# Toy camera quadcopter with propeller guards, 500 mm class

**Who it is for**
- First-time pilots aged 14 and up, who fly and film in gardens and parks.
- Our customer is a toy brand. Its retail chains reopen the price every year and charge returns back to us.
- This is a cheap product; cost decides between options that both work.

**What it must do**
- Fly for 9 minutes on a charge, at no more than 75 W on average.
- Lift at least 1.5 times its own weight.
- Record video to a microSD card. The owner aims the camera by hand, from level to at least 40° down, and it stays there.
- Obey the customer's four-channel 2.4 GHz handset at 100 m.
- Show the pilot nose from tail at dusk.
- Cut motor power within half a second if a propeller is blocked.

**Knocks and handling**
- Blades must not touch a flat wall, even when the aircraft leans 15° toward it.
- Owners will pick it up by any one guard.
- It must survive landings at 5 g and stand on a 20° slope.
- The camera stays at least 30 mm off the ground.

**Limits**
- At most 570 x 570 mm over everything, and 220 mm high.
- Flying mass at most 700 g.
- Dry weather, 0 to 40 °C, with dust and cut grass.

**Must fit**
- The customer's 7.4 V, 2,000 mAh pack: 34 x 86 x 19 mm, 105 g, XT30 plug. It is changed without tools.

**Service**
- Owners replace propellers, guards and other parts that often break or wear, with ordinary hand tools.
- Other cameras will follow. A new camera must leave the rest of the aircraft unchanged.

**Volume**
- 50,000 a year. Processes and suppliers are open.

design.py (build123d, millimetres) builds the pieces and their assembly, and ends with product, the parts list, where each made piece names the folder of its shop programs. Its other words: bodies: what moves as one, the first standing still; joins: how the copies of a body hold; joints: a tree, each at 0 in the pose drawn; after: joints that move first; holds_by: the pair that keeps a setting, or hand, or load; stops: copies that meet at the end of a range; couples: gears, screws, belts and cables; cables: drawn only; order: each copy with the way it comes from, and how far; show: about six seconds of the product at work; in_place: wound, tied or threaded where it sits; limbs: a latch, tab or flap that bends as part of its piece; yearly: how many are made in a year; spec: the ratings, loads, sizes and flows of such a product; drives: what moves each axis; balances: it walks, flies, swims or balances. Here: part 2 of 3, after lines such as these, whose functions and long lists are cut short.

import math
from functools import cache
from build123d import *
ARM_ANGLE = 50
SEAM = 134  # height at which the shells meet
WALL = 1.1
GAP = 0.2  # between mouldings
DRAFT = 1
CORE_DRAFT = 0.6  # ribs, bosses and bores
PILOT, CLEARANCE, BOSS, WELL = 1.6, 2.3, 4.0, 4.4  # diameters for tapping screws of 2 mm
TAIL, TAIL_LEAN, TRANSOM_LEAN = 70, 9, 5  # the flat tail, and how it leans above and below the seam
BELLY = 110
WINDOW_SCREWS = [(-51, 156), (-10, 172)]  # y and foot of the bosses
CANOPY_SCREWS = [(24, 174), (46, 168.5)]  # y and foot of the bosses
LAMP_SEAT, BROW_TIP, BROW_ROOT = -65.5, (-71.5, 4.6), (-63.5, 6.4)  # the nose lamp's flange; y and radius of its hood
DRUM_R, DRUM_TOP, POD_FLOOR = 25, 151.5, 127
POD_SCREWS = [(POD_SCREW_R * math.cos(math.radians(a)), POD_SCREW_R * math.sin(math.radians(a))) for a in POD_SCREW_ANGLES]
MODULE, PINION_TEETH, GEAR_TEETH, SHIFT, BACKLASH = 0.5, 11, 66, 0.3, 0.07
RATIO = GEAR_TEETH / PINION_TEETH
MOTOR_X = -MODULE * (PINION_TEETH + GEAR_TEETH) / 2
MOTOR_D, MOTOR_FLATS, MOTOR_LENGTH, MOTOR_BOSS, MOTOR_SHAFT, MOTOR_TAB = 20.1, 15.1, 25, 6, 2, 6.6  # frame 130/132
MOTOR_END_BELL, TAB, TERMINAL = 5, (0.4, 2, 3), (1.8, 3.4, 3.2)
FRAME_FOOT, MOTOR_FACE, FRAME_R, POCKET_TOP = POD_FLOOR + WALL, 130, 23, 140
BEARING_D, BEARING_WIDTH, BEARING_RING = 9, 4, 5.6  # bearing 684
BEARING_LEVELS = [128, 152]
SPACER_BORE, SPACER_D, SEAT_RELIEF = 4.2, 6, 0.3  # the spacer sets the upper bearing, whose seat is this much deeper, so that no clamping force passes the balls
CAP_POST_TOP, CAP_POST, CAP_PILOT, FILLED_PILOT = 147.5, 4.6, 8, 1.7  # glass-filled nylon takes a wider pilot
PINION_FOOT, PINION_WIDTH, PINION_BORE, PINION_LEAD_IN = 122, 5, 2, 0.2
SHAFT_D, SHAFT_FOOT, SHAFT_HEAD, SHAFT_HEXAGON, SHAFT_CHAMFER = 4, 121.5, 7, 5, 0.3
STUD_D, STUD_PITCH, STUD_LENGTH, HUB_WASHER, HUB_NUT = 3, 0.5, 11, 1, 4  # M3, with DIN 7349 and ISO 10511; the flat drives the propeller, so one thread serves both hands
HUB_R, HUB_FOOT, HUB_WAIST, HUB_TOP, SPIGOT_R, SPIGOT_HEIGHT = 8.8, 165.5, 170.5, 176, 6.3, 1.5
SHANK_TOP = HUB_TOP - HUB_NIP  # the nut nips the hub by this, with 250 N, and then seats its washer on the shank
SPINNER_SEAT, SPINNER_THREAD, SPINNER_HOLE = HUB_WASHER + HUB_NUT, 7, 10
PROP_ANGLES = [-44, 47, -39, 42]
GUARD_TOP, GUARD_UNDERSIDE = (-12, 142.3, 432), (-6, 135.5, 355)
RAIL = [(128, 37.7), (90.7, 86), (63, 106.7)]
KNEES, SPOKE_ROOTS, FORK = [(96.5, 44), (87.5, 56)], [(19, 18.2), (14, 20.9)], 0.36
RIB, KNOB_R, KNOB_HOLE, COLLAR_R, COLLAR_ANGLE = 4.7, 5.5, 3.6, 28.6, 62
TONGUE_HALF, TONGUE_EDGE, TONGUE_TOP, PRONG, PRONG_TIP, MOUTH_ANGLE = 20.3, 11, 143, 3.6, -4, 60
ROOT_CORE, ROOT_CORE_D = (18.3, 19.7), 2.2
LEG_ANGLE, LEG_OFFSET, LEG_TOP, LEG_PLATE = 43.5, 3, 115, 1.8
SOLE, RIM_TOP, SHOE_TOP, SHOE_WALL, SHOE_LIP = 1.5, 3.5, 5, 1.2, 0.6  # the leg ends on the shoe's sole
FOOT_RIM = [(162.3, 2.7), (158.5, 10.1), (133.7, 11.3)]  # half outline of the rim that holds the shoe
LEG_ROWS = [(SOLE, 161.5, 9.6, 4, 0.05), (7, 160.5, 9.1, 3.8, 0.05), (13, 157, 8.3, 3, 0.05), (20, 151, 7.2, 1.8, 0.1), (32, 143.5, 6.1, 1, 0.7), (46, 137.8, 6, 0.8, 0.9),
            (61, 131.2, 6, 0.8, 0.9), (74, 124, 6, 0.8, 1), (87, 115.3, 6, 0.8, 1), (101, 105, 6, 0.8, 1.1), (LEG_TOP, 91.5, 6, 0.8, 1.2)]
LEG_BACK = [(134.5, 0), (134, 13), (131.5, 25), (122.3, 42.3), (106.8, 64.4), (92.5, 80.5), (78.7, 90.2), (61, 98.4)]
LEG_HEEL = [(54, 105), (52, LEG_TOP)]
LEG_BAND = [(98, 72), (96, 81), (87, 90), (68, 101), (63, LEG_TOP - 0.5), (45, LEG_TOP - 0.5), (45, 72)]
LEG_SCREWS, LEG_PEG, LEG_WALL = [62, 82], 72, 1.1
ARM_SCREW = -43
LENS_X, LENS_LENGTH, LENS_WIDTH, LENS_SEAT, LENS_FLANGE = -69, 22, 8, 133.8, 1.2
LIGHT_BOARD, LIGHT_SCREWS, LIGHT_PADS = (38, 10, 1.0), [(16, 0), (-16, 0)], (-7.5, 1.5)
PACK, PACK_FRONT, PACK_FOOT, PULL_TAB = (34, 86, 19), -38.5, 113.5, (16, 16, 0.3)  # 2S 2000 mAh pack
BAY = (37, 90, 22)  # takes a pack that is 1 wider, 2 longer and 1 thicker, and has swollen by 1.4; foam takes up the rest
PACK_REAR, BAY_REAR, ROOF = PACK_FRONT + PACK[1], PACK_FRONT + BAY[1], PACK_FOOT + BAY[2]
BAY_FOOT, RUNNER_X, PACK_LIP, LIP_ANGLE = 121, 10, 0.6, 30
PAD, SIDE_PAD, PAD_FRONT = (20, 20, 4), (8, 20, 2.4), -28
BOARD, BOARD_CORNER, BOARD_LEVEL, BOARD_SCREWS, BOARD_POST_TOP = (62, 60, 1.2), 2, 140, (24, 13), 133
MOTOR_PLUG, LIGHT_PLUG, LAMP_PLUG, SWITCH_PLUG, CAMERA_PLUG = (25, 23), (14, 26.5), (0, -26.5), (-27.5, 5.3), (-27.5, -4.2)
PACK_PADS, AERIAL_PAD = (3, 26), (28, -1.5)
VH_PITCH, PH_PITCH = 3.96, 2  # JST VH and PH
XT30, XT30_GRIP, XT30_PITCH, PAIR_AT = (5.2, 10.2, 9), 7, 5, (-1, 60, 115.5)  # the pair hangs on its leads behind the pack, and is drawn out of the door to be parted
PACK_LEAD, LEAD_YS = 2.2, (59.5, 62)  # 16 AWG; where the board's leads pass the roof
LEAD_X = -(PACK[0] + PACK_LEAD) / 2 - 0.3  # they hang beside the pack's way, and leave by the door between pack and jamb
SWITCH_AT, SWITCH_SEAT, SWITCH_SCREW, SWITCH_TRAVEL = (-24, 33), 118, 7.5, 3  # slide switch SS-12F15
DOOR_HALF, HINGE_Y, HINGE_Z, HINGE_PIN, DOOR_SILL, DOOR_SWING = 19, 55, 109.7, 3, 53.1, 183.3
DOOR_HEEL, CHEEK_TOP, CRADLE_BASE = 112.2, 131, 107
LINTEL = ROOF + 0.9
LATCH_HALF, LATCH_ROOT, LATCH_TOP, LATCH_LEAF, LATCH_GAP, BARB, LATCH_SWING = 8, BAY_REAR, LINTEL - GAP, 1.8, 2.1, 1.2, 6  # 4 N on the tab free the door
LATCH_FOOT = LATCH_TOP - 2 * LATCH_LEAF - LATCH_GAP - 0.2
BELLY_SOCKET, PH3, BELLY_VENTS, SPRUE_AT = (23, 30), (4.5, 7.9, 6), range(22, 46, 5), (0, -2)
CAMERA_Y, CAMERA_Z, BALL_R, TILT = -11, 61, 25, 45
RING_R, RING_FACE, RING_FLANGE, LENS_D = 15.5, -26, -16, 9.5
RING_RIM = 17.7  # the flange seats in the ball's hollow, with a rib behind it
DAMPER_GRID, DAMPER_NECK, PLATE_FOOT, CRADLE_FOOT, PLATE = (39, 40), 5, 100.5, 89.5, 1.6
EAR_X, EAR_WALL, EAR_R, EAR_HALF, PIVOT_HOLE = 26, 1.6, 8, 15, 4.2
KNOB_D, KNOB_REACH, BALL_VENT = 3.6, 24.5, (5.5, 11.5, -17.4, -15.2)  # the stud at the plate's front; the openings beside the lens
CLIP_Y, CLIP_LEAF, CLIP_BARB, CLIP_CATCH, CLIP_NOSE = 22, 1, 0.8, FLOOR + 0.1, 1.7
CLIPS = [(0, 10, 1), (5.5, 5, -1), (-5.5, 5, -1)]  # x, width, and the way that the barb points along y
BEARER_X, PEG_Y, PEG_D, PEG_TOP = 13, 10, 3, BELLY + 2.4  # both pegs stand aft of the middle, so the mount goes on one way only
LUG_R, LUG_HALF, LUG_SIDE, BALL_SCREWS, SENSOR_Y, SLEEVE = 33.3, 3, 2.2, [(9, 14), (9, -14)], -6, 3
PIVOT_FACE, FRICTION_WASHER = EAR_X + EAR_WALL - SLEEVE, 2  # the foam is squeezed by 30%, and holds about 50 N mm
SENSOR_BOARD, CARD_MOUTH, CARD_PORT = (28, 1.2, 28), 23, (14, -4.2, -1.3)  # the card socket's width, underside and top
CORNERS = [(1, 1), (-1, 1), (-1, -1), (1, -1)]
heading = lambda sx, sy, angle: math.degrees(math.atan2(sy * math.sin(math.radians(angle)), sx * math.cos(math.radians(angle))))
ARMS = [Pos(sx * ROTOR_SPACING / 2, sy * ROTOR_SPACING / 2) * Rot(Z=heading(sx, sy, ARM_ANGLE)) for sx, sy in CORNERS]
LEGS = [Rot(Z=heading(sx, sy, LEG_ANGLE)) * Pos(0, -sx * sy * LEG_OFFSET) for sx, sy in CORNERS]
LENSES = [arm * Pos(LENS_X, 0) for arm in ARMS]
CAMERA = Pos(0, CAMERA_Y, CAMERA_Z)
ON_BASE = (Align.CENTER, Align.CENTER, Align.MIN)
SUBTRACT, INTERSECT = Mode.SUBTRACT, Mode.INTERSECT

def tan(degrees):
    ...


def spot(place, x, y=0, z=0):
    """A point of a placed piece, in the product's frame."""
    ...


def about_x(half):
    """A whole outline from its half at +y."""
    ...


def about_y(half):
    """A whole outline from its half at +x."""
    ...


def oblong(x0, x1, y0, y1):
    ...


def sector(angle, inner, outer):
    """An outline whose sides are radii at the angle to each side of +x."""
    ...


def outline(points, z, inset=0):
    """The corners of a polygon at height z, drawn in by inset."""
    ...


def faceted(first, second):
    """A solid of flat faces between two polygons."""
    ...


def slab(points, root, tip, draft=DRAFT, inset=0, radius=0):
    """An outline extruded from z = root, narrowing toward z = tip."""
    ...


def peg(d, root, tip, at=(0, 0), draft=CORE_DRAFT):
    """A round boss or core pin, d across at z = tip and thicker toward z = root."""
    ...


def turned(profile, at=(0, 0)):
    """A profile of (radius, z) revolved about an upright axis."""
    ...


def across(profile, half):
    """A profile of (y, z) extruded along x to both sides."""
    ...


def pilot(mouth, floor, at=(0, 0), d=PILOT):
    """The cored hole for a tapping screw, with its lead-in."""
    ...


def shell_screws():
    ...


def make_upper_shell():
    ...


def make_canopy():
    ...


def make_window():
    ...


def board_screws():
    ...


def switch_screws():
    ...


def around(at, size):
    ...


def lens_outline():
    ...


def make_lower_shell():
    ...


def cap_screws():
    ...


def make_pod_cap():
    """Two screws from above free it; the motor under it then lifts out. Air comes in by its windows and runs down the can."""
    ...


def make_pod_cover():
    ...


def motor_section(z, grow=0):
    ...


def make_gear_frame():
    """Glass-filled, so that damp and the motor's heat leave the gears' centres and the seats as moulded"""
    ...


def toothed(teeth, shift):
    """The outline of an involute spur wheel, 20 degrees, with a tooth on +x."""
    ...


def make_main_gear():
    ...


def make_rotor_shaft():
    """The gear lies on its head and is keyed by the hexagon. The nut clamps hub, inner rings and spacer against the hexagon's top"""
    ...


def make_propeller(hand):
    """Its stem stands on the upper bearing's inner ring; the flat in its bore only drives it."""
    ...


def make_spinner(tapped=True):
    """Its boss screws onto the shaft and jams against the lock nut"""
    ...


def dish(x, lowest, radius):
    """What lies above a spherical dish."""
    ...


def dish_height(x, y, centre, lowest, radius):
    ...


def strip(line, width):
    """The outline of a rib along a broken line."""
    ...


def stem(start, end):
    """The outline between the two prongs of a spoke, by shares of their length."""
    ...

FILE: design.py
def spoke_pockets(grow=0):
    """The spokes' stems and their roots are cored from below"""
    stems = [slab([(x, s * y) for x, y in stem(0.045, FORK - 0.03)], GUARD_UNDERSIDE[1], 142.5 + grow, CORE_DRAFT, 1.1 - grow).cut(peg(2 * (COLLAR_R + 0.2 - grow), SEAM, 146)) for s in (1, -1)]
    return stems + [peg(ROOT_CORE_D + grow, SEAM - 1, TONGUE_TOP - 2.2 + grow, (ROOT_CORE[0], s * ROOT_CORE[1])) for s in (1, -1)]


def knobs():
    x, y = RAIL[-1]
    return [(x, s * y, dish_height(x, y, *GUARD_UNDERSIDE) + 0.3) for s in (1, -1)]


def tongue():
    """What the guard reaches into the pod with: each spoke runs on as a prong, past its screw"""
    foot, bore = SEAM + GAP, DRUM_R + GAP
    prong = [(PRONG_TIP, foot), (DRUM_R, foot), (DRUM_R, TONGUE_TOP), (TONGUE_EDGE - 2, TONGUE_TOP), (PRONG_TIP + 0.2, foot + 2.5)]
    with BuildPart() as part:
        for s in (1, -1):
            add(faceted(*[[(x, s * (y + way * (z - foot) * tan(CORE_DRAFT)), z) for x, z in prong] for y, way in ((TONGUE_HALF, -1), (TONGUE_HALF - PRONG, 1))]))
        add(slab(oblong(TONGUE_EDGE, DRUM_R + 3, 1 - TONGUE_HALF, TONGUE_HALF - 1), foot, foot + 1.6))
        add([peg(BOSS + 0.4, foot, TONGUE_TOP - 0.2, at) for at in POD_SCREWS[:2]])
        add(peg(2 * (bore + 1), SEAM, TONGUE_TOP + 1, draft=0), mode=INTERSECT)
    return part.part


@cache
def make_guard():
    low, high, bore = GUARD_UNDERSIDE[1], 171, DRUM_R + GAP
    with BuildPart() as spoke:
        add([slab(strip([root, knee, node], RIB - 0.2), low, high, CORE_DRAFT) for root, knee, node in zip(SPOKE_ROOTS, KNEES, RAIL)])
        add(slab(stem(0.02, FORK), low, high, CORE_DRAFT, -0.5))
    with BuildPart() as guard:
        add([slab(strip(about_x(RAIL[::-1]), RIB), low, high, CORE_DRAFT), spoke.part, spoke.part.mirror(Plane.XZ)])
        add(dish(*GUARD_UNDERSIDE), mode=INTERSECT)
        add(peg(2 * COLLAR_R, SEAM + GAP, 146) & slab(sector(COLLAR_ANGLE, 5, 40), SEAM + GAP, 146, CORE_DRAFT))
        add(dish(*GUARD_TOP), mode=SUBTRACT)
        add([peg(2 * bore, 147, SEAM - 1), *spoke_pockets()], mode=SUBTRACT)
        for x, y, z in knobs():
            with Locations((x, y, z)):
                Sphere(KNOB_R, rotation=(0, 0, math.copysign(140, y)))
            add(peg(KNOB_HOLE, z + KNOB_R, z - 3, (x, y), 2), mode=SUBTRACT)
        add(tongue())
        add([pilot(SEAM + GAP, TONGUE_TOP + 1, at) for at in POD_SCREWS[:2]], mode=SUBTRACT)
    return guard.part


@cache
def leg_body(depth=0):
    """The leg before its back is cut, or the channel that lies depth under its skin."""
    sections = []
    for k, (z, face, half, crown, flute) in enumerate(LEG_ROWS):
        a, b = LEG_ROWS[max(k - 1, 0)], LEG_ROWS[min(k + 1, len(LEG_ROWS) - 1)]
        slant = math.hypot(1, (a[1] - b[1]) / (a[0] - b[0]))
        if depth:
            front = face - 0.1 * crown - (flute + depth) * slant
            points = [(front, 0.3 * half), (front - 0.9 * crown, half - 0.8 - depth), (front - crown - 5 * slant, half - 0.1 - depth), (face - 56, half + 2.2 - depth)]
        else:
            points = [(face - crown * share**2 - flute * groove * slant, share * (half - 0.8)) for share, groove in ((0.16, 0), (0.3, 1), (0.48, 1), (0.62, 0), (0.86, 0))]
            points += [(face - crown - slant, half - 0.8), (face - crown - 4 * slant, half - 0.6), (face - crown - 4.6 * slant, half), (face - 55, half + 2.2)]
        sections.append(Wire.make_polygon(outline(about_x(points), z - (depth != 0 and k == 0))))
    body = Solid.make_loft(sections)
    return body.split(Plane.XY.offset(LEG_TOP - LEG_PLATE * depth / LEG_WALL), Keep.BOTTOM) if depth else body


def behind_leg(shift=0):
    """What lies under the leg's back edge."""
    curve = [Vector(x + shift, -30, z + shift) for x, z in LEG_BACK]
    corners = [curve[-1], *(Vector(x + shift, -30, z + shift) for x, z in LEG_HEEL), (LEG_HEEL[1][0] + shift, -30, 140), (20, -30, 140), (20, -30, -30), (curve[0].X, -30, -30), curve[0]]
    return Solid.extrude(Face(Wire([Edge.make_spline(curve), *Wire.make_polygon(corners, close=False).edges()])), (0, 60, 0))


def leg_skin():
    """The leg's body with the raised band at its root, its locating peg and the rim round its foot."""
    with BuildPart() as skin:
        add(leg_body())
        add(faceted(*[[(x, s * (7.9 + (LEG_TOP - z) * tan(CORE_DRAFT)), z) for x, z in LEG_BAND] for s in (1, -1)]))
        add(peg(3, LEG_TOP - 1, LEG_TOP + 2, (LEG_PEG, 0), 3))
        add(slab(about_x(FOOT_RIM), SOLE, RIM_TOP))
    return skin.part


def leg_holes():
    return [peg(CLEARANCE, LEG_TOP + 1, LEG_TOP - 3, (x, 0), 0) for x in LEG_SCREWS]


@cache
def make_leg():
    with BuildPart() as leg:
        add(leg_skin())
        add([leg_body(LEG_WALL), behind_leg()], mode=SUBTRACT)
        add(leg_holes(), mode=SUBTRACT)
    return leg.part


@cache
def make_shoe():
    """A rubber shoe, whose lip snaps over the rim of the leg's foot"""
    foot = about_x(FOOT_RIM)
    with BuildPart() as shoe:
        add(slab(foot, 0, SHOE_TOP, DRAFT, -SHOE_WALL))
        add(slab(foot, SOLE, RIM_TOP), mode=SUBTRACT)
        add(slab(foot, RIM_TOP - 0.5, SHOE_TOP + 1, 0, SHOE_LIP), mode=SUBTRACT)
        add(slab(foot, -1, SOLE + 1, 0, 4), mode=SUBTRACT)  # saves weight and lets grass out
    return shoe.part


def lens_body(depth=0):
    """The lens's cup, which follows the slope of the arm's underside."""
    cup = slab(lens_outline(), LENS_SEAT + LENS_FLANGE + (depth != 0), 120, DRAFT, depth, 3)
    return cup.split(Plane((0, 0, 123.3 + depth), z_dir=(-0.18, 0, 1)))


@cache
def make_arm_lens():
    with BuildPart() as lens:
        add(slab(oblong(-LIGHT_BOARD[0] / 2, LIGHT_BOARD[0] / 2, -LIGHT_BOARD[1] / 2, LIGHT_BOARD[1] / 2), LENS_SEAT, LENS_SEAT + LENS_FLANGE, 0, radius=2))
        add(lens_body())
        add([lens_body(1.1)] + [peg(CLEARANCE, LENS_SEAT - 1, LENS_SEAT + 2, at, 0) for at in LIGHT_SCREWS], mode=SUBTRACT)
    return lens.part


def bare_board(size, holes):
    with BuildPart() as board:
        with BuildSketch():
            RectangleRounded(*size[:2], BOARD_CORNER)
            with Locations(*holes):
                Circle(1.1, mode=SUBTRACT)
        extrude(amount=size[2])
    return board.part


def make_light_board():
    return bare_board(LIGHT_BOARD, LIGHT_SCREWS)


def make_main_board():
    return bare_board(BOARD, board_screws())


@cache
def make_battery_bay():
    top, half, notch = ROOF + WALL, BAY[0] / 2, LATCH_HALF + 2.5
    rear, way = door_face(top) - WALL - 0.08, PACK_LEAD / 2 + 0.15
    with BuildPart() as bay:
        add(slab(oblong(-half - WALL - 0.2, half + WALL + 0.2, PACK_FRONT - GAP - WALL - 0.2, BAY_REAR - 1), top, BAY_FOOT, CORE_DRAFT))
        add(slab(about_y([(DOOR_HALF + 3.5, BAY_REAR - 5.5), (DOOR_HALF + 3.5, TAIL - 6), (DOOR_HALF - 1, rear), (notch, rear), (notch, LATCH_ROOT - 2)]), ROOF, top, 0))
        for x, y in board_screws():
            add([slab(oblong(x * 0.8, x * 1.14, y - 3.3, y + 3.3), ROOF, top, 0, radius=1), peg(5, top - 0.5, BOARD_LEVEL, (x, y)), peg(4.6, ROOF + 0.5, BOARD_POST_TOP, (x, y))])
        add(slab(oblong(-half - 0.2, half + 0.2, PACK_FRONT - GAP - 0.2, TAIL + 10), BAY_FOOT - 1, ROOF, CORE_DRAFT), mode=SUBTRACT)
        add(slab(oblong(-notch, notch, LATCH_ROOT - 2, TAIL), ROOF - 1, top + 1, 0), mode=SUBTRACT)
        add([slab(oblong(s * (DOOR_HALF + 1.2), s * (DOOR_HALF + 3.2), BAY_REAR - 5, HINGE_Y + 3), ROOF + 0.5, HINGE_Z + HINGE_PIN / 2 + 0.25, CORE_DRAFT) for s in (1, -1)])  # keep the door's pins down
        add([slab(oblong(s * (half + 0.5), s * (DOOR_HALF + 2.4), BAY_REAR - 4.1, BAY_REAR - 2.1), ROOF + 0.5, BAY_FOOT + 0.5, CORE_DRAFT) for s in (1, -1)])  # and are tied to the walls
        add(slab(oblong(LEAD_X - way, LEAD_X + way, LEAD_YS[0] - 2 * way, TAIL), ROOF - 1, top + 1, 0), mode=SUBTRACT)  # the board's leads are laid in from behind
        add(slab(oblong(-DOOR_HALF - 1.2, -DOOR_HALF - 3.2, HINGE_Y, LEAD_YS[1] + way), ROOF + 0.5, ROOF - 2, CORE_DRAFT))  # bears their tie
        add([peg(CLEARANCE, BOARD_POST_TOP - 1, BOARD_LEVEL + 1, at, 0) for at in board_screws()], mode=SUBTRACT)
    return bay.part


def door_face(z):
    return TAIL - abs(SEAM - z) * tan(TAIL_LEAN if z > SEAM else TRANSOM_LEAN)


def door_catch(z):
    """y of the barb's face, which lies flat behind the lintel."""
    return door_face(z) - WALL - 0.1


def along_door(profile, half, wide, narrow):
    """A profile of (y, z) whose sides lean in from y = wide toward y = narrow."""
    return faceted(*[[(s * (half - (y - wide) * math.copysign(tan(CORE_DRAFT), narrow - wide)), y, z) for y, z in profile] for s in (1, -1)])


@cache
def make_battery_door():
    """It swings right round, until its heel lies against the belly"""
    top, heel, catch, leaf, inside = LATCH_TOP, DOOR_HEEL, door_catch(LINTEL + BARB), LATCH_LEAF, door_face(LATCH_FOOT) - WALL / 2
    with BuildPart() as door:
        add(along_door([(HINGE_Y, BELLY), (door_face(BELLY), BELLY + 0.15), (TAIL, SEAM), (door_face(top), top), (door_face(top) - WALL, top), (TAIL - WALL, SEAM), (door_face(heel) - WALL, heel + 0.15), (HINGE_Y, heel)], DOOR_HALF, HINGE_Y, TAIL))
        with BuildPart(mode=Mode.PRIVATE) as cheeks:
            add(along_door([(HINGE_Y, BELLY + 0.5), (door_face(BELLY) - 0.5, BELLY + 0.5), (door_face(CHEEK_TOP) - 0.5, CHEEK_TOP), (HINGE_Y, heel + 1)], DOOR_HALF, HINGE_Y, TAIL))
            add(along_door(oblong(HINGE_Y - 5, TAIL + 1, BELLY - 1, top), DOOR_HALF - 1.3, HINGE_Y, TAIL), mode=SUBTRACT)
        add(cheeks.part)
        add(Solid.make_cylinder(HINGE_PIN / 2, 2 * DOOR_HALF + 6.6, Plane((-DOOR_HALF - 3.3, HINGE_Y, HINGE_Z), z_dir=(1, 0, 0))))
        add(along_door(oblong(TAIL - 3, TAIL + 1, LATCH_FOOT + leaf + 0.1, top + 1), LATCH_HALF + 1.2, TAIL, LATCH_ROOT), mode=SUBTRACT)
        add(along_door([(LATCH_ROOT, LATCH_FOOT + 0.2), (inside, LATCH_FOOT), (inside, LATCH_FOOT + leaf + 0.1), (LATCH_ROOT + leaf, LATCH_FOOT + leaf + 0.3), (LATCH_ROOT + leaf, top - leaf - 0.35),
                        (TAIL + 3, top - leaf - 0.1), (TAIL + 3, top - 0.1), (door_catch(top), top), (catch, LINTEL + BARB), (catch - 0.6, LINTEL + BARB), (catch - 4.5, top), (LATCH_ROOT, top - 0.2)], LATCH_HALF, TAIL, LATCH_ROOT))  # spring latch
    return door.part


def dampers():
    return [(sx * DAMPER_GRID[0] / 2, sy * DAMPER_GRID[1] / 2) for sx, sy in CORNERS]


def damper_plate(foot):
    with BuildSketch(Plane.XY.offset(foot)) as plate:
        Rectangle(DAMPER_GRID[0], DAMPER_GRID[1] + 6)
        Rectangle(DAMPER_GRID[0] + 4, DAMPER_GRID[1])
        with Locations(*dampers()):
            Circle(6)
            Circle(DAMPER_NECK / 2, mode=SUBTRACT)
    return plate.sketch


@cache
def make_camera_plate():
    """Two pegs in the belly take all sideways load; the clips only hold it up."""
    top, catch, nose = PLATE_FOOT + PLATE, CLIP_CATCH, CLIP_CATCH + CLIP_NOSE
    hook = [(CLIP_Y - CLIP_LEAF - 0.15, top - 0.5), (CLIP_Y - 0.1, top - 0.5), (CLIP_Y, catch), (CLIP_Y + CLIP_BARB, catch), (CLIP_Y + CLIP_BARB, catch + 0.3), (CLIP_Y - 0.2, nose), (CLIP_Y - CLIP_LEAF, nose)]
    with BuildPart() as plate:
        extrude(damper_plate(PLATE_FOOT), PLATE)
        add(slab(oblong(-9, 9, -10, 10), PLATE_FOOT - 1, top + 1, 0, radius=2), mode=SUBTRACT)
        add([slab(oblong(-BEARER_X, BEARER_X, s * 12, s * 13.4), top - 0.5, BELLY - 0.5, CORE_DRAFT) for s in (1, -1)])
        for s in (1, -1):
            add(slab(around((s * BEARER_X, 0), (1.4, 32)), top - 0.5, BELLY, CORE_DRAFT))  # bears on the belly
            add(turned([(0, top - 0.5), (PEG_D / 2 + 0.1, top - 0.5), (PEG_D / 2, PEG_TOP - 0.6), (PEG_D / 2 - 0.5, PEG_TOP), (0, PEG_TOP)], (s * BEARER_X, PEG_Y)))
        for x, width, s in CLIPS:
            add(slab(oblong(x - width / 2 - 0.6, x + width / 2 + 0.6, s * (CLIP_Y - 0.1), s * (CLIP_Y + 3)), PLATE_FOOT - 1, top + 1, 0), mode=SUBTRACT)
            add(faceted(*[[(x + side * (width / 2 - (z - top) * tan(CORE_DRAFT)), s * y, z) for y, z in hook] for side in (1, -1)]))
        add(Pos(0, 0, PLATE_FOOT) * Rot(X=90) * turned([(0, KNOB_REACH - 4), (KNOB_D / 2, KNOB_REACH - 4), (KNOB_D / 2, KNOB_REACH - 0.7), (KNOB_D / 2 - 0.7, KNOB_REACH), (0, KNOB_REACH)]).rotate(Axis.Z, 180))
    return plate.part


@cache
def make_camera_cradle():
    top, lean = CRADLE_FOOT + PLATE, math.radians(TILT / 2)
    reach = LUG_R * math.sin(lean) + LUG_HALF * math.cos(lean)
    with BuildPart() as cradle:
        extrude(damper_plate(CRADLE_FOOT), PLATE)
        add(slab(oblong(-EAR_X - EAR_WALL - 0.3, EAR_X + EAR_WALL + 0.3, -EAR_HALF, EAR_HALF), CRADLE_FOOT, top, 0))
        with BuildPart(mode=Mode.PRIVATE) as ears:
            with BuildSketch(Plane.YZ):
                with BuildLine():
                    Polyline((EAR_R, CAMERA_Z), (EAR_HALF, CRADLE_FOOT), (-EAR_HALF, CRADLE_FOOT), (-EAR_R, CAMERA_Z))
                    ThreePointArc((-EAR_R, CAMERA_Z), (0, CAMERA_Z - EAR_R), (EAR_R, CAMERA_Z))
                make_face()
                with Locations((0, CAMERA_Z)):
                    Circle(PIVOT_HOLE / 2, mode=SUBTRACT)
            extrude(amount=EAR_X + 5, both=True)
            wedge = (CRADLE_FOOT - CAMERA_Z) * tan(CORE_DRAFT)
            add([slab(oblong(s * (EAR_X - wedge), s * (EAR_X + EAR_WALL + wedge), -20, 20), CRADLE_FOOT, CAMERA_Z - EAR_R - 1, CORE_DRAFT) for s in (1, -1)], mode=INTERSECT)
        add(ears.part)
        add(slab(oblong(-LUG_SIDE - 0.6, LUG_SIDE + 0.6, -reach, reach), CRADLE_FOOT - 1, top + 1, 0), mode=SUBTRACT)  # ends the tilt
    return cradle.part


def ball(r):
    return Solid.make_sphere(r, angle1=0).rotate(Axis.Z, 90)


def behind_flat(depth=0):
    """What the flat at the ball's back takes off, or what lies outside the room behind it"""
    y = CARD_MOUTH - depth
    return across([(y + 5 * tan(CORE_DRAFT), -5), (BALL_R + 2, -5), (BALL_R + 2, 15), (y - 15 * tan(CORE_DRAFT), 15)], 15)


def ball_openings(side):
    """Notches in the rim: for the lens ring, and at the back for the lead and the socket of the microSD card."""
    along_y = lambda r, x, y, length: Solid.make_cylinder(r, length, Plane((x, y, 0), x_dir=(0, 0, -1), z_dir=(0, 1, 0)))
    width, low, high = CARD_PORT
    return [along_y(RING_R + 0.1, 0, -BALL_R - 1, BALL_R + 1 + RING_FLANGE), along_y(1.25, -side * 6, 20, 6),
            slab(oblong(-side * (low - GAP), -side * (high + GAP), CARD_MOUTH - 3, BALL_R + 1), -1, width / 2 + GAP, CORE_DRAFT)]


def board_stops():
    """Webs between the module's ribs. Two in each half clamp the sensor board's side, and two more meet its top and bottom, so that it cannot roll"""
    half = SENSOR_BOARD[0] / 2
    web = lambda x, tip: slab(around((x, SENSOR_Y), (1.2, 3)), BALL_R, tip, CORE_DRAFT)
    return [web(s * (half - 4), half) for s in (1, -1)] + [web(s * (half + 0.6), half - 1.9) for s in (1, -1)]


@cache
def make_ball_half(side):
    """Half of the camera's ball, open toward -z; y runs rearward, and side * x points down."""
    inside, down = BALL_R - WALL, lambda y, z: (-side * z, y)
    with BuildPart() as room:
        Sphere(inside, rotation=(0, 0, 90))
        add([slab(oblong(-20, 20, y, y + 1.3), BALL_R, 12, CORE_DRAFT) for y in (RING_FLANGE + 1.3, SENSOR_Y - 2, SENSOR_Y + 0.7)], mode=SUBTRACT)  # ribs for the ring and the module
        add([behind_flat(WALL), *board_stops()], mode=SUBTRACT)
        add([peg(BOSS + 0.4, BALL_R, 16.3), peg(10, BALL_R, PIVOT_FACE - 1.3)] + [peg(BOSS if side < 0 else WELL + 2.4, BALL_R, -1, down(*at)) for at in BALL_SCREWS], mode=SUBTRACT)
    with BuildPart() as half:
        add([ball(BALL_R).split(Plane.XY.offset(PIVOT_FACE - 0.1), Keep.BOTTOM), peg(9, BALL_R - 0.8, PIVOT_FACE, draft=0)])
        add([room.part, behind_flat()], mode=SUBTRACT)
        add(slab(oblong(-LUG_HALF, LUG_HALF, BALL_R - 0.8, LUG_R), 0, LUG_SIDE, 0).rotate(Axis.Z, side * (90 - TILT / 2)))  # lug that ends the tilt
        add([*ball_openings(side), pilot(PIVOT_FACE, 17.4)], mode=SUBTRACT)
        add(slab(oblong(-side * BALL_VENT[0], -side * BALL_VENT[1], *BALL_VENT[2:]), 19, 9.5, CORE_DRAFT, radius=1), mode=SUBTRACT)
        for at in BALL_SCREWS:
            add([pilot(0, 7.5, down(*at))] if side < 0 else [peg(WELL, BALL_R, WALL, down(*at)), peg(CLEARANCE, 2, -1, down(*at), 0)], mode=SUBTRACT)
    return half.part


@cache
def make_lens_ring():
    """Its face looks to +z; z is measured from the ball's centre."""
    face, flange, bore = -RING_FACE, -RING_FLANGE, LENS_D / 2 + 0.1
    with BuildPart() as ring:
        add(turned([(RING_RIM, flange - 1.2), (RING_RIM, flange), (RING_R, flange), (RING_R - 0.2, face - 2.6), (RING_R - 1, face - 2.2), (RING_R - 1.3, face - 1), (RING_R - 3, face), (bore + 1.6, face),
                    (bore, face - 0.8), (bore, face - 1.8), (RING_R - 3.4, face - 1.5), (RING_R - 2.4, face - 3.2), (RING_R - 1.6, face - 3.8), (RING_R - 1.4, flange - 1.2)]))
        with PolarLocations(RING_R - 2, 12), Locations((0, 0, face - 0.8)):
            Box(2, 2.4, 1, align=ON_BASE, mode=SUBTRACT)
    return ring.part


# Bought parts


def make_motor():
    """Brushed motor 132; its shaft points down from z = 0"""
    with BuildPart() as motor:
        extrude(motor_section(0), MOTOR_LENGTH - MOTOR_END_BELL)
        fillet(motor.edges().group_by(Axis.Z)[0], 0.9)
        extrude(motor_section(MOTOR_LENGTH - MOTOR_END_BELL, -0.5), MOTOR_END_BELL)
        add([peg(MOTOR_BOSS, -1.6, 1, draft=0), peg(10, MOTOR_LENGTH - 1, MOTOR_LENGTH + 2, draft=0)])
        add(peg(MOTOR_SHAFT + 0.04, -2, 2.6, draft=0), mode=SUBTRACT)
        with Locations((MOTOR_TAB, 0, MOTOR_LENGTH), (-MOTOR_TAB, 0, MOTOR_LENGTH)):
            Box(*TAB, align=ON_BASE)
    return motor.part


def make_motor_shaft():
    """Its end is straight-knurled to 2.05 to bite into the pinion, and is drawn plain"""
    with BuildPart() as shaft:
        add([peg(MOTOR_SHAFT, -3, 2.5, draft=0), peg(PINION_BORE + 0.015, -9.5, -3, draft=0)])
        chamfer(shaft.edges().group_by(Axis.Z)[0], 0.2)
    return shaft.part


@cache
def make_pinion():
    with BuildPart() as pinion:
        extrude(toothed(PINION_TEETH, SHIFT), PINION_WIDTH, dir=(0, 0, 1))
        Hole(PINION_BORE / 2)
        chamfer(pinion.faces().sort_by(Axis.Z)[-1].inner_wires()[0].edges(), PINION_LEAD_IN)
    return pinion.part


def make_terminal():
    """An insulated flag receptacle, crimped on its lead and pushed on a motor's tab"""
    with BuildPart() as terminal:
        Box(*TERMINAL, align=ON_BASE)
        Box(TAB[0] - 0.03, TAB[1], TAB[2], align=ON_BASE, mode=SUBTRACT)
    return terminal.part


def make_ring(bore, outside, height):
    with BuildPart() as ring:
        Cylinder(outside / 2, height, align=ON_BASE)
        Hole(bore / 2)
    return ring.part


def make_bearing_outer():
    with BuildPart() as ring:
        add(make_ring(BEARING_D - 1.4, BEARING_D, BEARING_WIDTH))
        add(Pos(0, 0, 0.3) * make_ring(BEARING_RING + 0.1, BEARING_D - 1, BEARING_WIDTH - 0.6))
    return ring.part


def make_screw(length):
    """A 2 mm pan-head tapping screw with a cross recess."""
    with BuildPart() as screw:
        add(turned([(0, -length), (0.2, -length), (1, 1.6 - length), (1, 0), (1.9, 0), (1.9, 0.9), (1.3, 1.6), (0, 1.6)]))
        with Locations((0, 0, 1.6)):
            Box(2, 0.5, 1.6, mode=SUBTRACT)
            Box(0.5, 2, 1.6, mode=SUBTRACT)
    return screw.part


def make_pack():
    with BuildPart() as pack:
        Box(*PACK, align=(Align.CENTER, Align.MIN, Align.MIN))
        fillet(pack.edges().filter_by(Axis.Y) + pack.edges().group_by(Axis.Y)[0], 2.5)
        with Locations((-10, PACK[1], 4.5)):  # balance socket, JST XH with 3 ways
            Box(9.9, 5, 5.8, align=(Align.CENTER, Align.MIN, Align.CENTER))
            Box(8.3, 5, 4.2, align=(Align.CENTER, Align.MIN, Align.CENTER), mode=SUBTRACT)
        with Locations((0, PACK[1], PACK[2] / 2 - 1)):  # the tape by which it is drawn out
            Box(*PULL_TAB, align=(Align.CENTER, Align.MIN, Align.CENTER))
    return pack.part


def make_pack_socket():
    """XT30 socket, its mouth at z = 0"""
    with BuildPart() as socket:
        Box(*XT30, align=ON_BASE)
        Box(XT30[0] - 1.2, XT30[1] - 1.2, 6, align=ON_BASE, mode=SUBTRACT)
    return socket.part


def make_pack_plug():
    with BuildPart() as plug:
        Box(XT30[0] - 1.16, XT30[1] - 1.16, 6, align=ON_BASE)
        Box(*XT30[:2], XT30_GRIP, align=(Align.CENTER, Align.CENTER, Align.MAX))
    return plug.part


def make_cable_tie():
    """Drawn tight round the board's leads, it bears on the bay's roof when they are pulled"""
    with BuildPart() as tie:
        with BuildSketch():
            SlotCenterToCenter(LEAD_YS[1] - LEAD_YS[0], PACK_LEAD + 2.1, rotation=90)
            with Locations((-PACK_LEAD / 2 - 2.4, 0)):
                Rectangle(3.6, 4.4)
            SlotCenterToCenter(LEAD_YS[1] - LEAD_YS[0], PACK_LEAD + 0.1, rotation=90, mode=SUBTRACT)
        extrude(amount=2.5)
    return tie.part


def make_connector(ways, pitch):
    """A keyed JST header, its ways along x. Its plug pulls out, but is drawn in one with it"""
    length, width, height = ((ways + 0.95) * pitch, 4.5, 6) if pitch == PH_PITCH else (ways * pitch, 8.5, 9.4)
    with BuildPart() as connector:
        Box(length, width, height, align=ON_BASE)
        with Locations((0, 0, height)):
            Box(length - 0.8, width - 1.4, height / 3, align=ON_BASE)
        with Locations((0, -width / 2 + 0.4, height)):
            Box(pitch, 0.8, height / 4, align=ON_BASE)
    return connector.part


def make_switch():
    with BuildPart() as switch:
        Box(5.7, 2 * SWITCH_SCREW + 4.5, 0.5, align=ON_BASE)
        Box(5.7, 10.6, 5.5, align=ON_BASE)
        Box(3.2, 3.2 + SWITCH_TRAVEL, 2, align=ON_BASE, mode=SUBTRACT)
        with GridLocations(1, 2 * SWITCH_SCREW, 1, 2):
            Hole(1.1)
        with GridLocations(1, 3, 1, 3):
            with Locations((0, 0, 5.5)):
                Box(1.5, 0.4, 3, align=ON_BASE)
    return switch.part


def make_switch_lever():
    with BuildPart() as lever:
        with Locations((0, -SWITCH_TRAVEL / 2, 1.95)):
            Box(3, 3, 12, align=(Align.CENTER, Align.CENTER, Align.MAX))
    return lever.part


def make_lamp():
    with BuildPart() as lamp:
        add([peg(5.8, 0, 1, draft=0), peg(5, 0, 8.6, draft=0)])
        fillet(lamp.edges().group_by(Axis.Z)[-1], 2.4)
        with Locations((1.25, 0), (-1.25, 0)):
            Box(0.5, 0.5, 4, align=(Align.CENTER, Align.CENTER, Align.MAX))
    return lamp.part


def make_pack_pad(size):
    with BuildPart() as pad:
        Box(*size, align=(Align.CENTER, Align.MIN, Align.MAX))
    return pad.part


def make_lock_nut():
    with BuildPart() as nut:
        with BuildSketch():
            RegularPolygon(5.5 / 2, 6, major_radius=False)
        extrude(amount=2.4)
        add(peg(4.4, 2.4, HUB_NUT, draft=14))
        Hole(STUD_D / 2)
    return nut.part


def make_aerial():
    """A quarter wave at 2.4 GHz"""
    with BuildPart() as aerial:
        Cylinder(0.6, 31, align=ON_BASE)
    return aerial.part


def make_damper():
    low, high, neck = PLATE, PLATE_FOOT - CRADLE_FOOT, DAMPER_NECK / 2
    with BuildPart() as damper:
        with BuildSketch(Plane.XZ):
            with BuildLine():
                Polyline((3.6, low), (neck, low), (neck, 0), (3.4, 0), (3, -1.2), (1.4, -1.2), (1.4, high + PLATE + 1.2), (3, high + PLATE + 1.2), (3.4, high + PLATE), (neck, high + PLATE), (neck, high), (3.6, high))
                ThreePointArc((3.6, high), (5.6, (low + high) / 2), (3.6, low))
            make_face()
        revolve(axis=Axis.Z)
    return damper.part


def make_camera_module():
    """Sensor board, lens holder, and recorder board, on whose tongue the push-push microSD socket reaches the ball's skin"""
    width, low, high = CARD_PORT
    with BuildPart() as module:
        with Locations((0, SENSOR_Y, 0)):
            Box(*SENSOR_BOARD)
        with Locations((0, SENSOR_Y - 4, 0)):
            Box(13, 8, 13)
        add([slab(oblong(-10, 10, SENSOR_Y, CARD_MOUTH - 3), low, low + 1, 0), slab(oblong(-width / 2, width / 2, CARD_MOUTH - 14, CARD_MOUTH), low, high, 0)])
        add(slab(oblong(-5.6, 5.6, CARD_MOUTH - 13.6, CARD_MOUTH + 1), high - 1.4, high - 0.3, 0), mode=SUBTRACT)  # microSD, 15 x 11 x 1; a seated card stands 1.4 proud
        add(Solid.make_cylinder(LENS_D / 2, SENSOR_Y - RING_FACE - 0.8, Plane((0, SENSOR_Y, 0), z_dir=(0, -1, 0))))
        add(Solid.make_cylinder(3.5, 2, Plane((0, RING_FACE + 1.8, 0), z_dir=(0, -1, 0))), mode=SUBTRACT)
    return module.part


def make_camera_lens():
    with BuildPart() as lens:
        add(peg(7, 0, 1.3, draft=0))
        fillet(lens.edges().group_by(Axis.Z)[-1], 1)
    return lens.part


UPSIDE_DOWN = Rot(X=180)
HANDS = [sx * sy for sx, sy in CORNERS]  # 1: anticlockwise from above
ROTOR_TURNS = [angle - heading(sx, sy, ARM_ANGLE) for angle, (sx, sy) in zip(PROP_ANGLES, CORNERS)]
ROTORS = [arm * Rot(Z=turn) for arm, turn in zip(ARMS, ROTOR_TURNS)]
MOTORS = [arm * Pos(MOTOR_X, 0) for arm in ARMS]
BOARD_TOP, LIGHT_TOP = BOARD_LEVEL + BOARD[2], LENS_SEAT + LENS_FLANGE + LIGHT_BOARD[2]
BALL_SIDES = {side: CAMERA * Rot(Y=side * 90) for side in (1, -1)}
MOTOR_PLUGS = [Pos(sx * MOTOR_PLUG[0], sy * MOTOR_PLUG[1], BOARD_TOP) for sx, sy in CORNERS]
PAIR = Pos(*PAIR_AT) * Rot(Y=90)
SMALL_PLUGS = [Pos(sx * LIGHT_PLUG[0], sy * LIGHT_PLUG[1], BOARD_TOP) for sx, sy in CORNERS] + [Pos(*LAMP_PLUG, BOARD_TOP), Pos(*SWITCH_PLUG, BOARD_TOP) * Rot(Z=90)]

if __name__ == "__main__":
    screw = {length: make_screw(length) for length in (6, 8, 10, 16)}
    motor, motor_shaft, light_board = make_motor(), make_motor_shaft(), make_light_board()
    outer_ring, inner_ring = make_bearing_outer(), make_ring(SHAFT_D, BEARING_RING, BEARING_WIDTH)
    hub_washer, hub_nut, terminal = make_ring(3.2, 9, HUB_WASHER), make_lock_nut(), make_terminal()
    spacer = make_ring(SPACER_BORE, SPACER_D, BEARING_LEVELS[1] - BEARING_LEVELS[0] - BEARING_WIDTH)
    washer, friction_washer, sleeve, damper = make_ring(2.2, 5, 0.3), make_ring(PIVOT_HOLE, 9, FRICTION_WASHER), make_ring(2.2, 4, SLEEVE), make_damper()

    motor_plug, small_plug, camera_plug = make_connector(2, VH_PITCH), make_connector(2, PH_PITCH), make_connector(3, PH_PITCH)
    assembly = Compound(children=[
        Location() * make_lower_shell(),  # Lower shell-1
        Location() * make_upper_shell(),  # Upper shell-1
        Location() * make_canopy(),  # Canopy-1
        Location() * make_window(),  # Window-1
        Location() * make_battery_bay(),  # Battery bay-1
        Location() * make_battery_door(),  # Battery door-1
        *[arm * make_pod_cap() for arm in ARMS],  # Pod cap
        *[arm * make_pod_cover() for arm in ARMS],  # Pod cover
        *[arm * make_gear_frame() for arm in ARMS],  # Gear frame
        *[arm * make_guard() for arm in ARMS],  # Guard
        *[leg * make_shoe() for leg in LEGS],  # Shoe
        *[leg * make_leg() for leg in LEGS],  # Leg
        *[place * Pos(0, 0, MOTOR_FACE) * motor for place in MOTORS],  # Motor
        *[place * Pos(0, 0, MOTOR_FACE) * motor_shaft for place in MOTORS],  # Motor shaft
        *[place * Pos(s * MOTOR_TAB, 0, MOTOR_FACE + MOTOR_LENGTH) * terminal for place in MOTORS for s in (1, -1)],  # Motor terminal
        *[place * Pos(0, 0, PINION_FOOT) * Rot(Z=180 - RATIO * turn) * make_pinion() for place, turn in zip(MOTORS, ROTOR_TURNS)],  # Pinion
        *[arm * Pos(0, 0, z) * outer_ring for arm in ARMS for z in BEARING_LEVELS],  # Bearing outer ring
        *[arm * Pos(0, 0, z) * inner_ring for arm in ARMS for z in BEARING_LEVELS],  # Bearing inner ring
        *[arm * Pos(0, 0, BEARING_LEVELS[0] + BEARING_WIDTH) * spacer for arm in ARMS],  # Bearing spacer
        *[rotor * make_rotor_shaft() for rotor in ROTORS],  # Rotor shaft
        *[rotor * make_main_gear() for rotor in ROTORS],  # Main gear
        *[rotor * make_propeller(1) for rotor in ROTORS[0::2]],  # Propeller CCW
        *[rotor * make_propeller(-1) for rotor in ROTORS[1::2]],  # Propeller CW
        *[rotor * Pos(0, 0, HUB_TOP) * hub_washer for rotor in ROTORS],  # Hub washer
        *[rotor * Pos(0, 0, HUB_TOP + HUB_WASHER) * hub_nut for rotor in ROTORS],  # Hub nut
        *[rotor * Pos(0, 0, HUB_TOP) * make_spinner() for rotor in ROTORS],  # Spinner
        *[place * make_arm_lens() for place in LENSES[:2]],  # Rear lens
        *[place * make_arm_lens() for place in LENSES[2:]],  # Front lens
        *[place * Pos(0, 0, LIGHT_TOP) * UPSIDE_DOWN * light_board for place in LENSES],  # Light board
        Pos(0, 0, BOARD_LEVEL) * make_main_board(),  # Main board-1
        *[place * motor_plug for place in MOTOR_PLUGS],  # Motor plug
        *[place * small_plug for place in SMALL_PLUGS],  # Small plug
        Pos(*CAMERA_PLUG, BOARD_TOP) * Rot(Z=90) * camera_plug,  # Camera plug-1
        Pos(*BELLY_SOCKET, BELLY + PH3[2]) * Rot(Z=90) * UPSIDE_DOWN * camera_plug,  # Camera plug-2
        Pos(*AERIAL_PAD, BOARD_TOP) * make_aerial(),  # Aerial-1
        Pos(0, PACK_FRONT, PACK_FOOT) * make_pack(),  # Battery-1
        Pos(0, PAD_FRONT, ROOF) * make_pack_pad(PAD),  # Foam pad-1
        *[Pos(s * (BAY[0] / 2 + 0.12), PAD_FRONT, (BAY_FOOT + ROOF) / 2 - 1.5) * Rot(Y=s * (90 - CORE_DRAFT)) * make_pack_pad(SIDE_PAD) for s in (1, -1)],  # Side pad
        PAIR * make_pack_socket(),  # Battery socket-1
        PAIR * make_pack_plug(),  # Battery plug-1
        Pos(LEAD_X, sum(LEAD_YS) / 2, ROOF + WALL) * make_cable_tie(),  # Cable tie-1
        Pos(*SWITCH_AT, SWITCH_SEAT) * make_switch(),  # Switch-1
        Pos(*SWITCH_AT, SWITCH_SEAT) * make_switch_lever(),  # Switch lever-1
        Pos(0, LAMP_SEAT, SEAM) * Rot(X=90) * make_lamp(),  # Nose lamp-1
        Pos(0, CAMERA_Y) * make_camera_plate(),  # Camera plate-1
        Pos(0, CAMERA_Y) * make_camera_cradle(),  # Camera cradle-1
        *[Pos(x, CAMERA_Y + y, CRADLE_FOOT) * damper for x, y in dampers()],  # Damper
        BALL_SIDES[1] * make_ball_half(1),  # Ball left half-1
        BALL_SIDES[-1] * make_ball_half(-1),  # Ball right half-1
        CAMERA * Rot(X=90) * make_lens_ring(),  # Lens ring-1
        CAMERA * make_camera_module(),  # Camera module-1
        CAMERA * Pos(0, RING_FACE + 1.8) * Rot(X=90) * make_camera_lens(),  # Camera lens-1
        *[place * Pos(0, 0, PIVOT_FACE) * friction_washer for place in BALL_SIDES.values()],  # Friction washer
        *[place * Pos(0, 0, PIVOT_FACE) * sleeve for place in BALL_SIDES.values()],  # Pivot sleeve
        *[place * Pos(0, 0, PIVOT_FACE + SLEEVE) * washer for place in BALL_SIDES.values()],  # Pivot washer
        *[place * Pos(0, 0, PIVOT_FACE + SLEEVE + 0.3) * screw[10] for place in BALL_SIDES.values()],  # Pivot screw
        *[BALL_SIDES[1] * Pos(-z, y, WALL) * screw[8] for y, z in BALL_SCREWS],  # Ball screw
        *[Pos(*at, SEAM - WALL) * UPSIDE_DOWN * screw[8] for at in shell_screws()],  # Shell screw
        *[arm * Pos(*at, POD_FLOOR - WALL) * UPSIDE_DOWN * screw[16] for arm in ARMS for at in POD_SCREWS],  # Pod screw
        *[arm * Pos(*at, CAP_POST_TOP + WALL) * screw[8] for arm in ARMS for at in cap_screws()],  # Cap screw
        *[leg * Pos(x, 0, LEG_TOP - LEG_PLATE) * UPSIDE_DOWN * screw[8] for leg in LEGS for x in LEG_SCREWS],  # Leg screw
        *[place * Pos(*at, LIGHT_TOP) * screw[8] for place in LENSES for at in LIGHT_SCREWS],  # Light screw
        *[Pos(0, y, foot - WALL) * UPSIDE_DOWN * screw[8] for y, foot in WINDOW_SCREWS + CANOPY_SCREWS],  # Canopy screw
        *[Pos(*at, BOARD_TOP) * screw[16] for at in board_screws()],  # Board screw
        *[Pos(*at, SWITCH_SEAT + 0.5) * screw[6] for at in switch_screws()],  # Switch screw
    ])


def copies(name, first, last=None):
    """Names of the copies first to last, or 1 to first."""
    return [f"{name}-{k}" for k in (range(first, last + 1) if last else range(1, first + 1))]


def put(what, way=None, travel=40):
    return {"put": what if isinstance(what, list) else [what], **({"from": list(way), "travel": travel} if way else {})}


def wire(d, colour, points):
    """A lead through points (x, y, z), each with the way it runs there if a fourth item gives one, on the frame unless a fifth names a body."""
    p = [Vector(*point[:3]) for point in points]
    runs = [((p[min(k + 1, len(p) - 1)] - c).normalized() if k < len(p) - 1 else Vector()) + ((c - p[k - 1]).normalized() if k else Vector()) for k, c in enumerate(p)]
    return {"d": d, "finish": f"{colour} plastic", "through": [[point[4] if len(point) > 4 else "frame", list(c), list(Vector(point[3] if len(point) > 3 else run).normalized())] for point, c, run in zip(points, p, runs)]}


def on(place, points):
    """Points of a lead, given on a placed piece."""
    return [(*spot(place, *point[:3]), *([spot(place, *point[3]) - place.position] if len(point) > 3 else [])) for point in points]


UP, DOWN = (0, 0, 1), (0, 0, -1)
ROTOR_NAMES = ["rear left", "rear right", "front right", "front left"]
PROPELLERS = ["Propeller CCW-1", "Propeller CW-1", "Propeller CCW-2", "Propeller CW-2"]
MOTOR_END = MOTOR_FACE + MOTOR_LENGTH


def motor_leads(k):
    (sx, sy), hand, leads = CORNERS[k], HANDS[k], []
    starts = [[(MOTOR_X - MOTOR_TAB - TERMINAL[0] / 2, 0, MOTOR_END + 2.2, (-1, 0, 0)), (-30.3, 0, 153, DOWN), (-30.3, 0, 149, DOWN), (-35, 0, 144.3, (-1, 0, -0.2))],
              [(MOTOR_X + MOTOR_TAB - TERMINAL[0] / 2, 1, MOTOR_END + 2.8, (-1, 0.6, 0)), (MOTOR_X, 3.6, MOTOR_END + 3, (-1, 0, 0)), (-25.6, 3, MOTOR_END + 2.6, (-1, -0.1, 0)), (-30, 2.4, 153, DOWN), (-30, 2.4, 149, DOWN), (-35, 2.6, 144.3, (-1, 0.1, -0.2))]]
    for n, (start, colour) in enumerate(zip(starts, ("red", "blue") if hand > 0 else ("white", "black"))):
        lane, pin = 3.6 + 1.6 * n, MOTOR_PLUG[0] + (0.5 - n) * VH_PITCH * hand
        inside = on(ARMS[k], start + [(ARM_SCREW, lane, 142), (-70, lane, 141), (-100, lane, 145), (-122, lane, 149)])
        leads.append(wire(1.3, colour, inside + [(sx * (pin + 11), sy * (MOTOR_PLUG[1] + 3 + 2 * n * hand), 153), (sx * (pin + 4), sy * (MOTOR_PLUG[1] + 1 + n * hand), BOARD_TOP + 17.5), (sx * pin, sy * MOTOR_PLUG[1], BOARD_TOP + 12.5, DOWN)]))
    return leads


def light_leads(k):
    sx, sy = CORNERS[k]
    return [wire(0.9, colour, on(ARMS[k], [(LENS_X + LIGHT_PADS[0], y, LIGHT_TOP, UP), (LENS_X + LIGHT_PADS[0] - 5, y, LIGHT_TOP + 4.5, (-1, 0, 0)), (-110, y + 8 * HANDS[k], 140)])
                 + [(sx * (26 + y * HANDS[k] * 0.4), sy * (38 + y * HANDS[k] * 0.4), 147), (sx * (LIGHT_PLUG[0] + 3 - y * HANDS[k] * 0.4), sy * (LIGHT_PLUG[1] + 4), BOARD_TOP + 13.3), (sx * (LIGHT_PLUG[0] - y * HANDS[k] * 0.4), sy * LIGHT_PLUG[1], BOARD_TOP + 8, DOWN)])
            for y, colour in ((LIGHT_PADS[1], "red"), (-LIGHT_PADS[1], "black"))]


def pack_leads():
    """The pack's leads and the board's each make a loop of about 50 mm behind the pack, which lets the XT30 pair come well out of the door."""
    (px, py, pz), leads, level = PAIR_AT, [], LATCH_FOOT - 2
    left, right, back, forth = px - XT30_GRIP, px + XT30[2], (-1, 0, 0), (1, 0, 0)
    for s, way, colour in ((-1, LEAD_YS[0], "black"), (1, LEAD_YS[1], "red")):
        pin, run, pad = py + s * XT30_PITCH / 2, PACK_REAR + 8 + 1.2 * s, s * PACK_PADS[0]
        leads += [wire(PACK_LEAD, colour, [(8 + 1.2 * s, PACK_REAR, level, (0, 1, 0)), (0, run, level, back), (left, run, level, back), (left - 6.8, (run + pin) / 2, (level + pz) / 2, (0, pin - run, pz - level)), (left, pin, pz, forth)]),
                  wire(PACK_LEAD, colour, [(right, pin, pz, forth), (right + 6.5, (way + pin) / 2, (level + pz) / 2, (0, way - pin, level - pz)), (right, way, level, back), (LEAD_X + 6.8, way, level, back),
                                           (LEAD_X, way, ROOF - 0.5, UP), (LEAD_X, way, ROOF + 5, UP), (LEAD_X + 3 - s, way - 10, 152 + 1.5 * s, (0.4, -1, 0)), (pad - 2, PACK_PADS[1] + 9, 151 + s, (0.3, -1, 0)), (pad, PACK_PADS[1], BOARD_TOP, DOWN)])]
    return leads


def body_leads():
    (wx, wy), (cx, cy), leads = SWITCH_AT, BELLY_SOCKET, []
    for s, colour in ((1, "red"), (-1, "black")):
        leads += [wire(0.9, colour, [(s * 1.25, LAMP_SEAT + 4, SEAM, (0, 1, 0)), (s * 1.1, -45, 143), (s, LAMP_PLUG[1] - 5, BOARD_TOP + 13, (0, 1, 0)), (s, LAMP_PLUG[1], BOARD_TOP + 8, DOWN)]),
                  wire(0.9, colour, [(wx, wy - 1.5 + s * 1.5, SWITCH_SEAT + 8.5, UP), (-33, 22 + s, 133), (-35.5, 13 + s, 144), (-32, SWITCH_PLUG[1] + 1 + s, BOARD_TOP + 13, (1, -0.3, 0)), (SWITCH_PLUG[0], SWITCH_PLUG[1] + s, BOARD_TOP + 8, DOWN)])]
    leads.append(wire(2.4, "black", [(0, CAMERA_Y + SENSOR_Y + 0.6, CAMERA_Z + 6, (0, 1, 0), "camera"), (0, CAMERA_Y + 27, CAMERA_Z + 6, (0, 1, 0), "camera"), (9, 34, 74, (0.8, 0.1, 0.6)), (cx - 2, cy + 1, 91), (cx, cy, BELLY - 2, UP)]))
    leads.append(wire(2.4, "black", [(cx, cy, BELLY + PH3[2], UP), (cx, cy, BELLY + PH3[2] + 3, UP), (31, 23, 130), (36, 13, 141), (33, 7, 154), (18, 4, 163), (-16, -2, 163), (*CAMERA_PLUG, BOARD_TOP + 8, DOWN)]))
    return leads


def drive_steps(n):
    rings = lambda k: [f"Bearing outer ring-{k}", f"Bearing inner ring-{k}"]
    shaft = {"group": f"shaft {n}", "steps": [put(f"Rotor shaft-{n}"), put(f"Main gear-{n}", UP, 70)]}
    return {"group": f"drive {n}", "steps": [put(f"Gear frame-{n}"), put(rings(2 * n - 1), DOWN), put(f"Bearing spacer-{n}", UP), put(rings(2 * n), UP), shaft, put(f"@shaft {n}", DOWN, 70)]}


def motor_steps(n):
    """A motor goes into the closed shells from above, as it does when it is changed."""
    return [{"group": f"motor {n}", "steps": [put([f"Motor-{n}", f"Motor shaft-{n}"]), put(f"Pinion-{n}", DOWN)]}, put(f"@motor {n}", UP, 50)]


def moulded(folder, material="ABS", finish="white plastic"):
    return {"folder": folder, "material": material, "finish": finish}


def bought(name, material, finish, grams):
    return {"bought": name, "material": material, "finish": finish, "grams": grams}


MOTOR_TYPE = "small brushed DC motor 132, 7.4 V, 34000 rpm, 5 A at full load, knurled shaft"
SWITCH_TYPE = "slide switch SS-12F15, SPDT, 50 V 0.5 A"
CAMERA_TYPE = "720p camera module with microSD recorder, 3.3 V 0.6 W"
QUARTET = range(1, 5)
SOLDERED = copies("Motor plug", 4) + copies("Small plug", 6) + ["Camera plug-1", "Aerial-1"]

product = {
    "name": "Toy camera quadcopter",
    "yearly": 50000,
    "balances": True,
    "pieces": {
        "Lower shell": moulded("lower_shell"), "Upper shell": moulded("upper_shell"), "Canopy": moulded("canopy"), "Window": moulded("window", "PC", "#f01830 plastic"),
        "Battery bay": moulded("battery_bay"), "Battery door": moulded("battery_door"), "Pod cap": moulded("pod_cap"), "Pod cover": moulded("pod_cover"),
        "Gear frame": moulded("gear_frame", "PA6-GF30", "black plastic"), "Guard": moulded("guard", "PP"), "Leg": moulded("leg", "PP"), "Shoe": moulded("shoe", "silicone", "black rubber"),
        "Main gear": moulded("main_gear", "acetal (POM)"), "Propeller CCW": moulded("propeller_ccw"), "Propeller CW": moulded("propeller_cw"),
        "Spinner": {**moulded("spinner", finish="chrome"), "threads": [{"male": False, "d": STUD_D, "pitch": STUD_PITCH, "from": [0, 0, SPINNER_SEAT], "to": [0, 0, SPINNER_SEAT + SPINNER_THREAD]}]},
        "Rear lens": moulded("arm_lens", "PC", "green plastic"), "Front lens": moulded("arm_lens", "PC", "red plastic"),
        "Camera plate": moulded("camera_plate", finish="black plastic"), "Camera cradle": moulded("camera_cradle", finish="black plastic"), "Lens ring": moulded("lens_ring", finish="black plastic"),
        "Ball left half": moulded("ball_left_half", finish="black plastic"), "Ball right half": moulded("ball_right_half", finish="black plastic"),
        "Pinion": bought("brass motor pinion, module 0.5, 11 teeth, profile shifted, bore 2, 5 long", "brass", "brass", 1),
        "Rotor shaft": {"folder": "rotor_shaft", "material": "stainless steel 304", "finish": "stainless steel", "threads": [{"male": True, "d": STUD_D, "pitch": STUD_PITCH, "from": [0, 0, SHANK_TOP + STUD_LENGTH], "to": [0, 0, SHANK_TOP + STUD_PITCH]}]},
        "Main board": {"folder": "main_board", "material": "FR4", "finish": "green"}, "Light board": {"folder": "light_board", "material": "FR4", "finish": "green"},
        "Motor": bought(MOTOR_TYPE, "steel", "zinc steel", 18), "Motor shaft": bought(MOTOR_TYPE, "steel", "steel", 0.3),
        "Bearing outer ring": {"bought": "BEARING 684"}, "Bearing inner ring": {"bought": "BEARING 684"},
        "Bearing spacer": bought("aluminium round spacer 4.2 x 6 x 20, plain", "aluminium", "aluminium", 0.8),
        "Motor terminal": bought("insulated flag receptacle for a 2 x 0.4 tab, 6 A", "brass", "clear", 0.1), "Cable tie": bought("cable tie 2.5 x 100, cut short", "PA6", "white plastic", 0.1),
        "Battery": bought("lithium polymer pack 2S, 7.4 V, 2000 mAh, 25C, with protection board, thermistor and pull tab", "lithium polymer", "blue plastic", 105),
        "Battery socket": bought("XT30 socket, 30 A", "PA6", "yellow plastic", 1), "Battery plug": bought("XT30 plug, 30 A", "PA6", "yellow plastic", 1),
        "Motor plug": bought("JST VH header and plug, 2 ways, 10 A", "PA6", "white plastic", 1), "Small plug": bought("JST PH header and plug, 2 ways, 2 A", "PA6", "white plastic", 0.2),
        "Camera plug": bought("JST PH header and plug, 3 ways, 2 A", "PA6", "white plastic", 0.3),
        "Switch": bought(SWITCH_TYPE, "steel", "zinc steel", 1.2), "Switch lever": bought(SWITCH_TYPE, "acetal (POM)", "black plastic", 0.1),
        "Nose lamp": {"bought": "LED 5", "finish": "clear"}, "Aerial": bought("wire aerial 2.4 GHz, insulated, 31 mm", "copper", "grey plastic", 0.1),
        "Camera module": bought(CAMERA_TYPE, "FR4", "grey plastic", 8), "Camera lens": bought(CAMERA_TYPE, "glass", "#1c1c60 plastic", 0.1),
        "Damper": bought("camera damping ball 11 x 8.5 for 5 mm holes", "silicone", "black rubber", 0.6), "Friction washer": bought("closed-cell EVA foam washer 4.2 x 9 x 2", "foam", "black rubber", 0.02),
        "Pivot sleeve": bought("round spacer M2 x 3, bore 2.2, outside 4, nylon", "PA6", "black plastic", 0.03), "Pivot washer": {"bought": "ISO7089 M2", "finish": "blackened steel"},
        "Hub washer": bought("heavy washer DIN 7349 M3, 3.2 x 9 x 1", "steel", "zinc steel", 0.4), "Hub nut": {"bought": "ISO10511 M3"},
        "Foam pad": bought("self-adhesive soft PU foam pad 20 x 20 x 4", "foam", "black rubber", 0.1), "Side pad": bought("self-adhesive soft PU foam pad 20 x 8 x 2.4", "foam", "black rubber", 0.02),
        "Pivot screw": {"bought": "TAPPING 2x10", "finish": "blackened steel"}, "Ball screw": {"bought": "TAPPING 2x8", "finish": "blackened steel"},
        **{f"{name} screw": {"bought": f"TAPPING 2x{length}"} for name, length in (("Shell", 8), ("Pod", 16), ("Cap", 8), ("Leg", 8), ("Light", 8), ("Canopy", 8), ("Board", 16), ("Switch", 6))},
    },
    "bodies": {
        "frame": ["Lower shell-1"],
        **{f"{name} rotor": [f"Rotor shaft-{n}", f"Main gear-{n}", PROPELLERS[n - 1], f"Hub washer-{n}", f"Hub nut-{n}", f"Spinner-{n}", f"Bearing spacer-{n}", *copies("Bearing inner ring", 2 * n - 1, 2 * n)] for n, name in zip(QUARTET, ROTOR_NAMES)},
        **{f"{name} armature": [f"Motor shaft-{n}", f"Pinion-{n}"] for n, name in zip(QUARTET, ROTOR_NAMES)},
        "camera": ["Ball left half-1", "Ball right half-1", "Lens ring-1", "Camera module-1", "Camera lens-1", *copies("Ball screw", 2), *copies("Pivot screw", 2), *copies("Pivot sleeve", 2), *copies("Pivot washer", 2), *copies("Friction washer", 2)],
        "door": ["Battery door-1"],
        "lever": ["Switch lever-1"],
    },
    "joins": [
        *[join for n in QUARTET for join in (
            [f"Pinion-{n}", f"Motor shaft-{n}", "press"], [f"Main gear-{n}", f"Rotor shaft-{n}", "press"], [f"Motor-{n}", f"Gear frame-{n}", "press"],
            [f"Damper-{n}", "Camera plate-1", "snap"], [f"Damper-{n}", "Camera cradle-1", "snap"], [f"Shoe-{n}", f"Leg-{n}", "snap"])],
        *[[f"Bearing outer ring-{k}", f"Gear frame-{(k + 1) // 2}", "press"] for k in range(1, 9)],
        *[[f"Bearing inner ring-{k}", f"Rotor shaft-{(k + 1) // 2}", "press"] for k in range(1, 9)],  # a push fit, js5, which a thumb undoes
        *[[plug, "Main board-1", "solder"] for plug in SOLDERED],
        ["Camera plate-1", "Lower shell-1", "snap"], ["Camera plug-2", "Lower shell-1", "glue"], *[[pad, "Battery bay-1", "glue"] for pad in ["Foam pad-1", *copies("Side pad", 2)]],
        ["Battery plug-1", "Battery socket-1", "press"],  # held by its sprung contacts, and pulled by hand
        *[[f"Motor terminal-{k}", f"Motor-{(k + 1) // 2}", "press"] for k in range(1, 9)],  # likewise
    ],
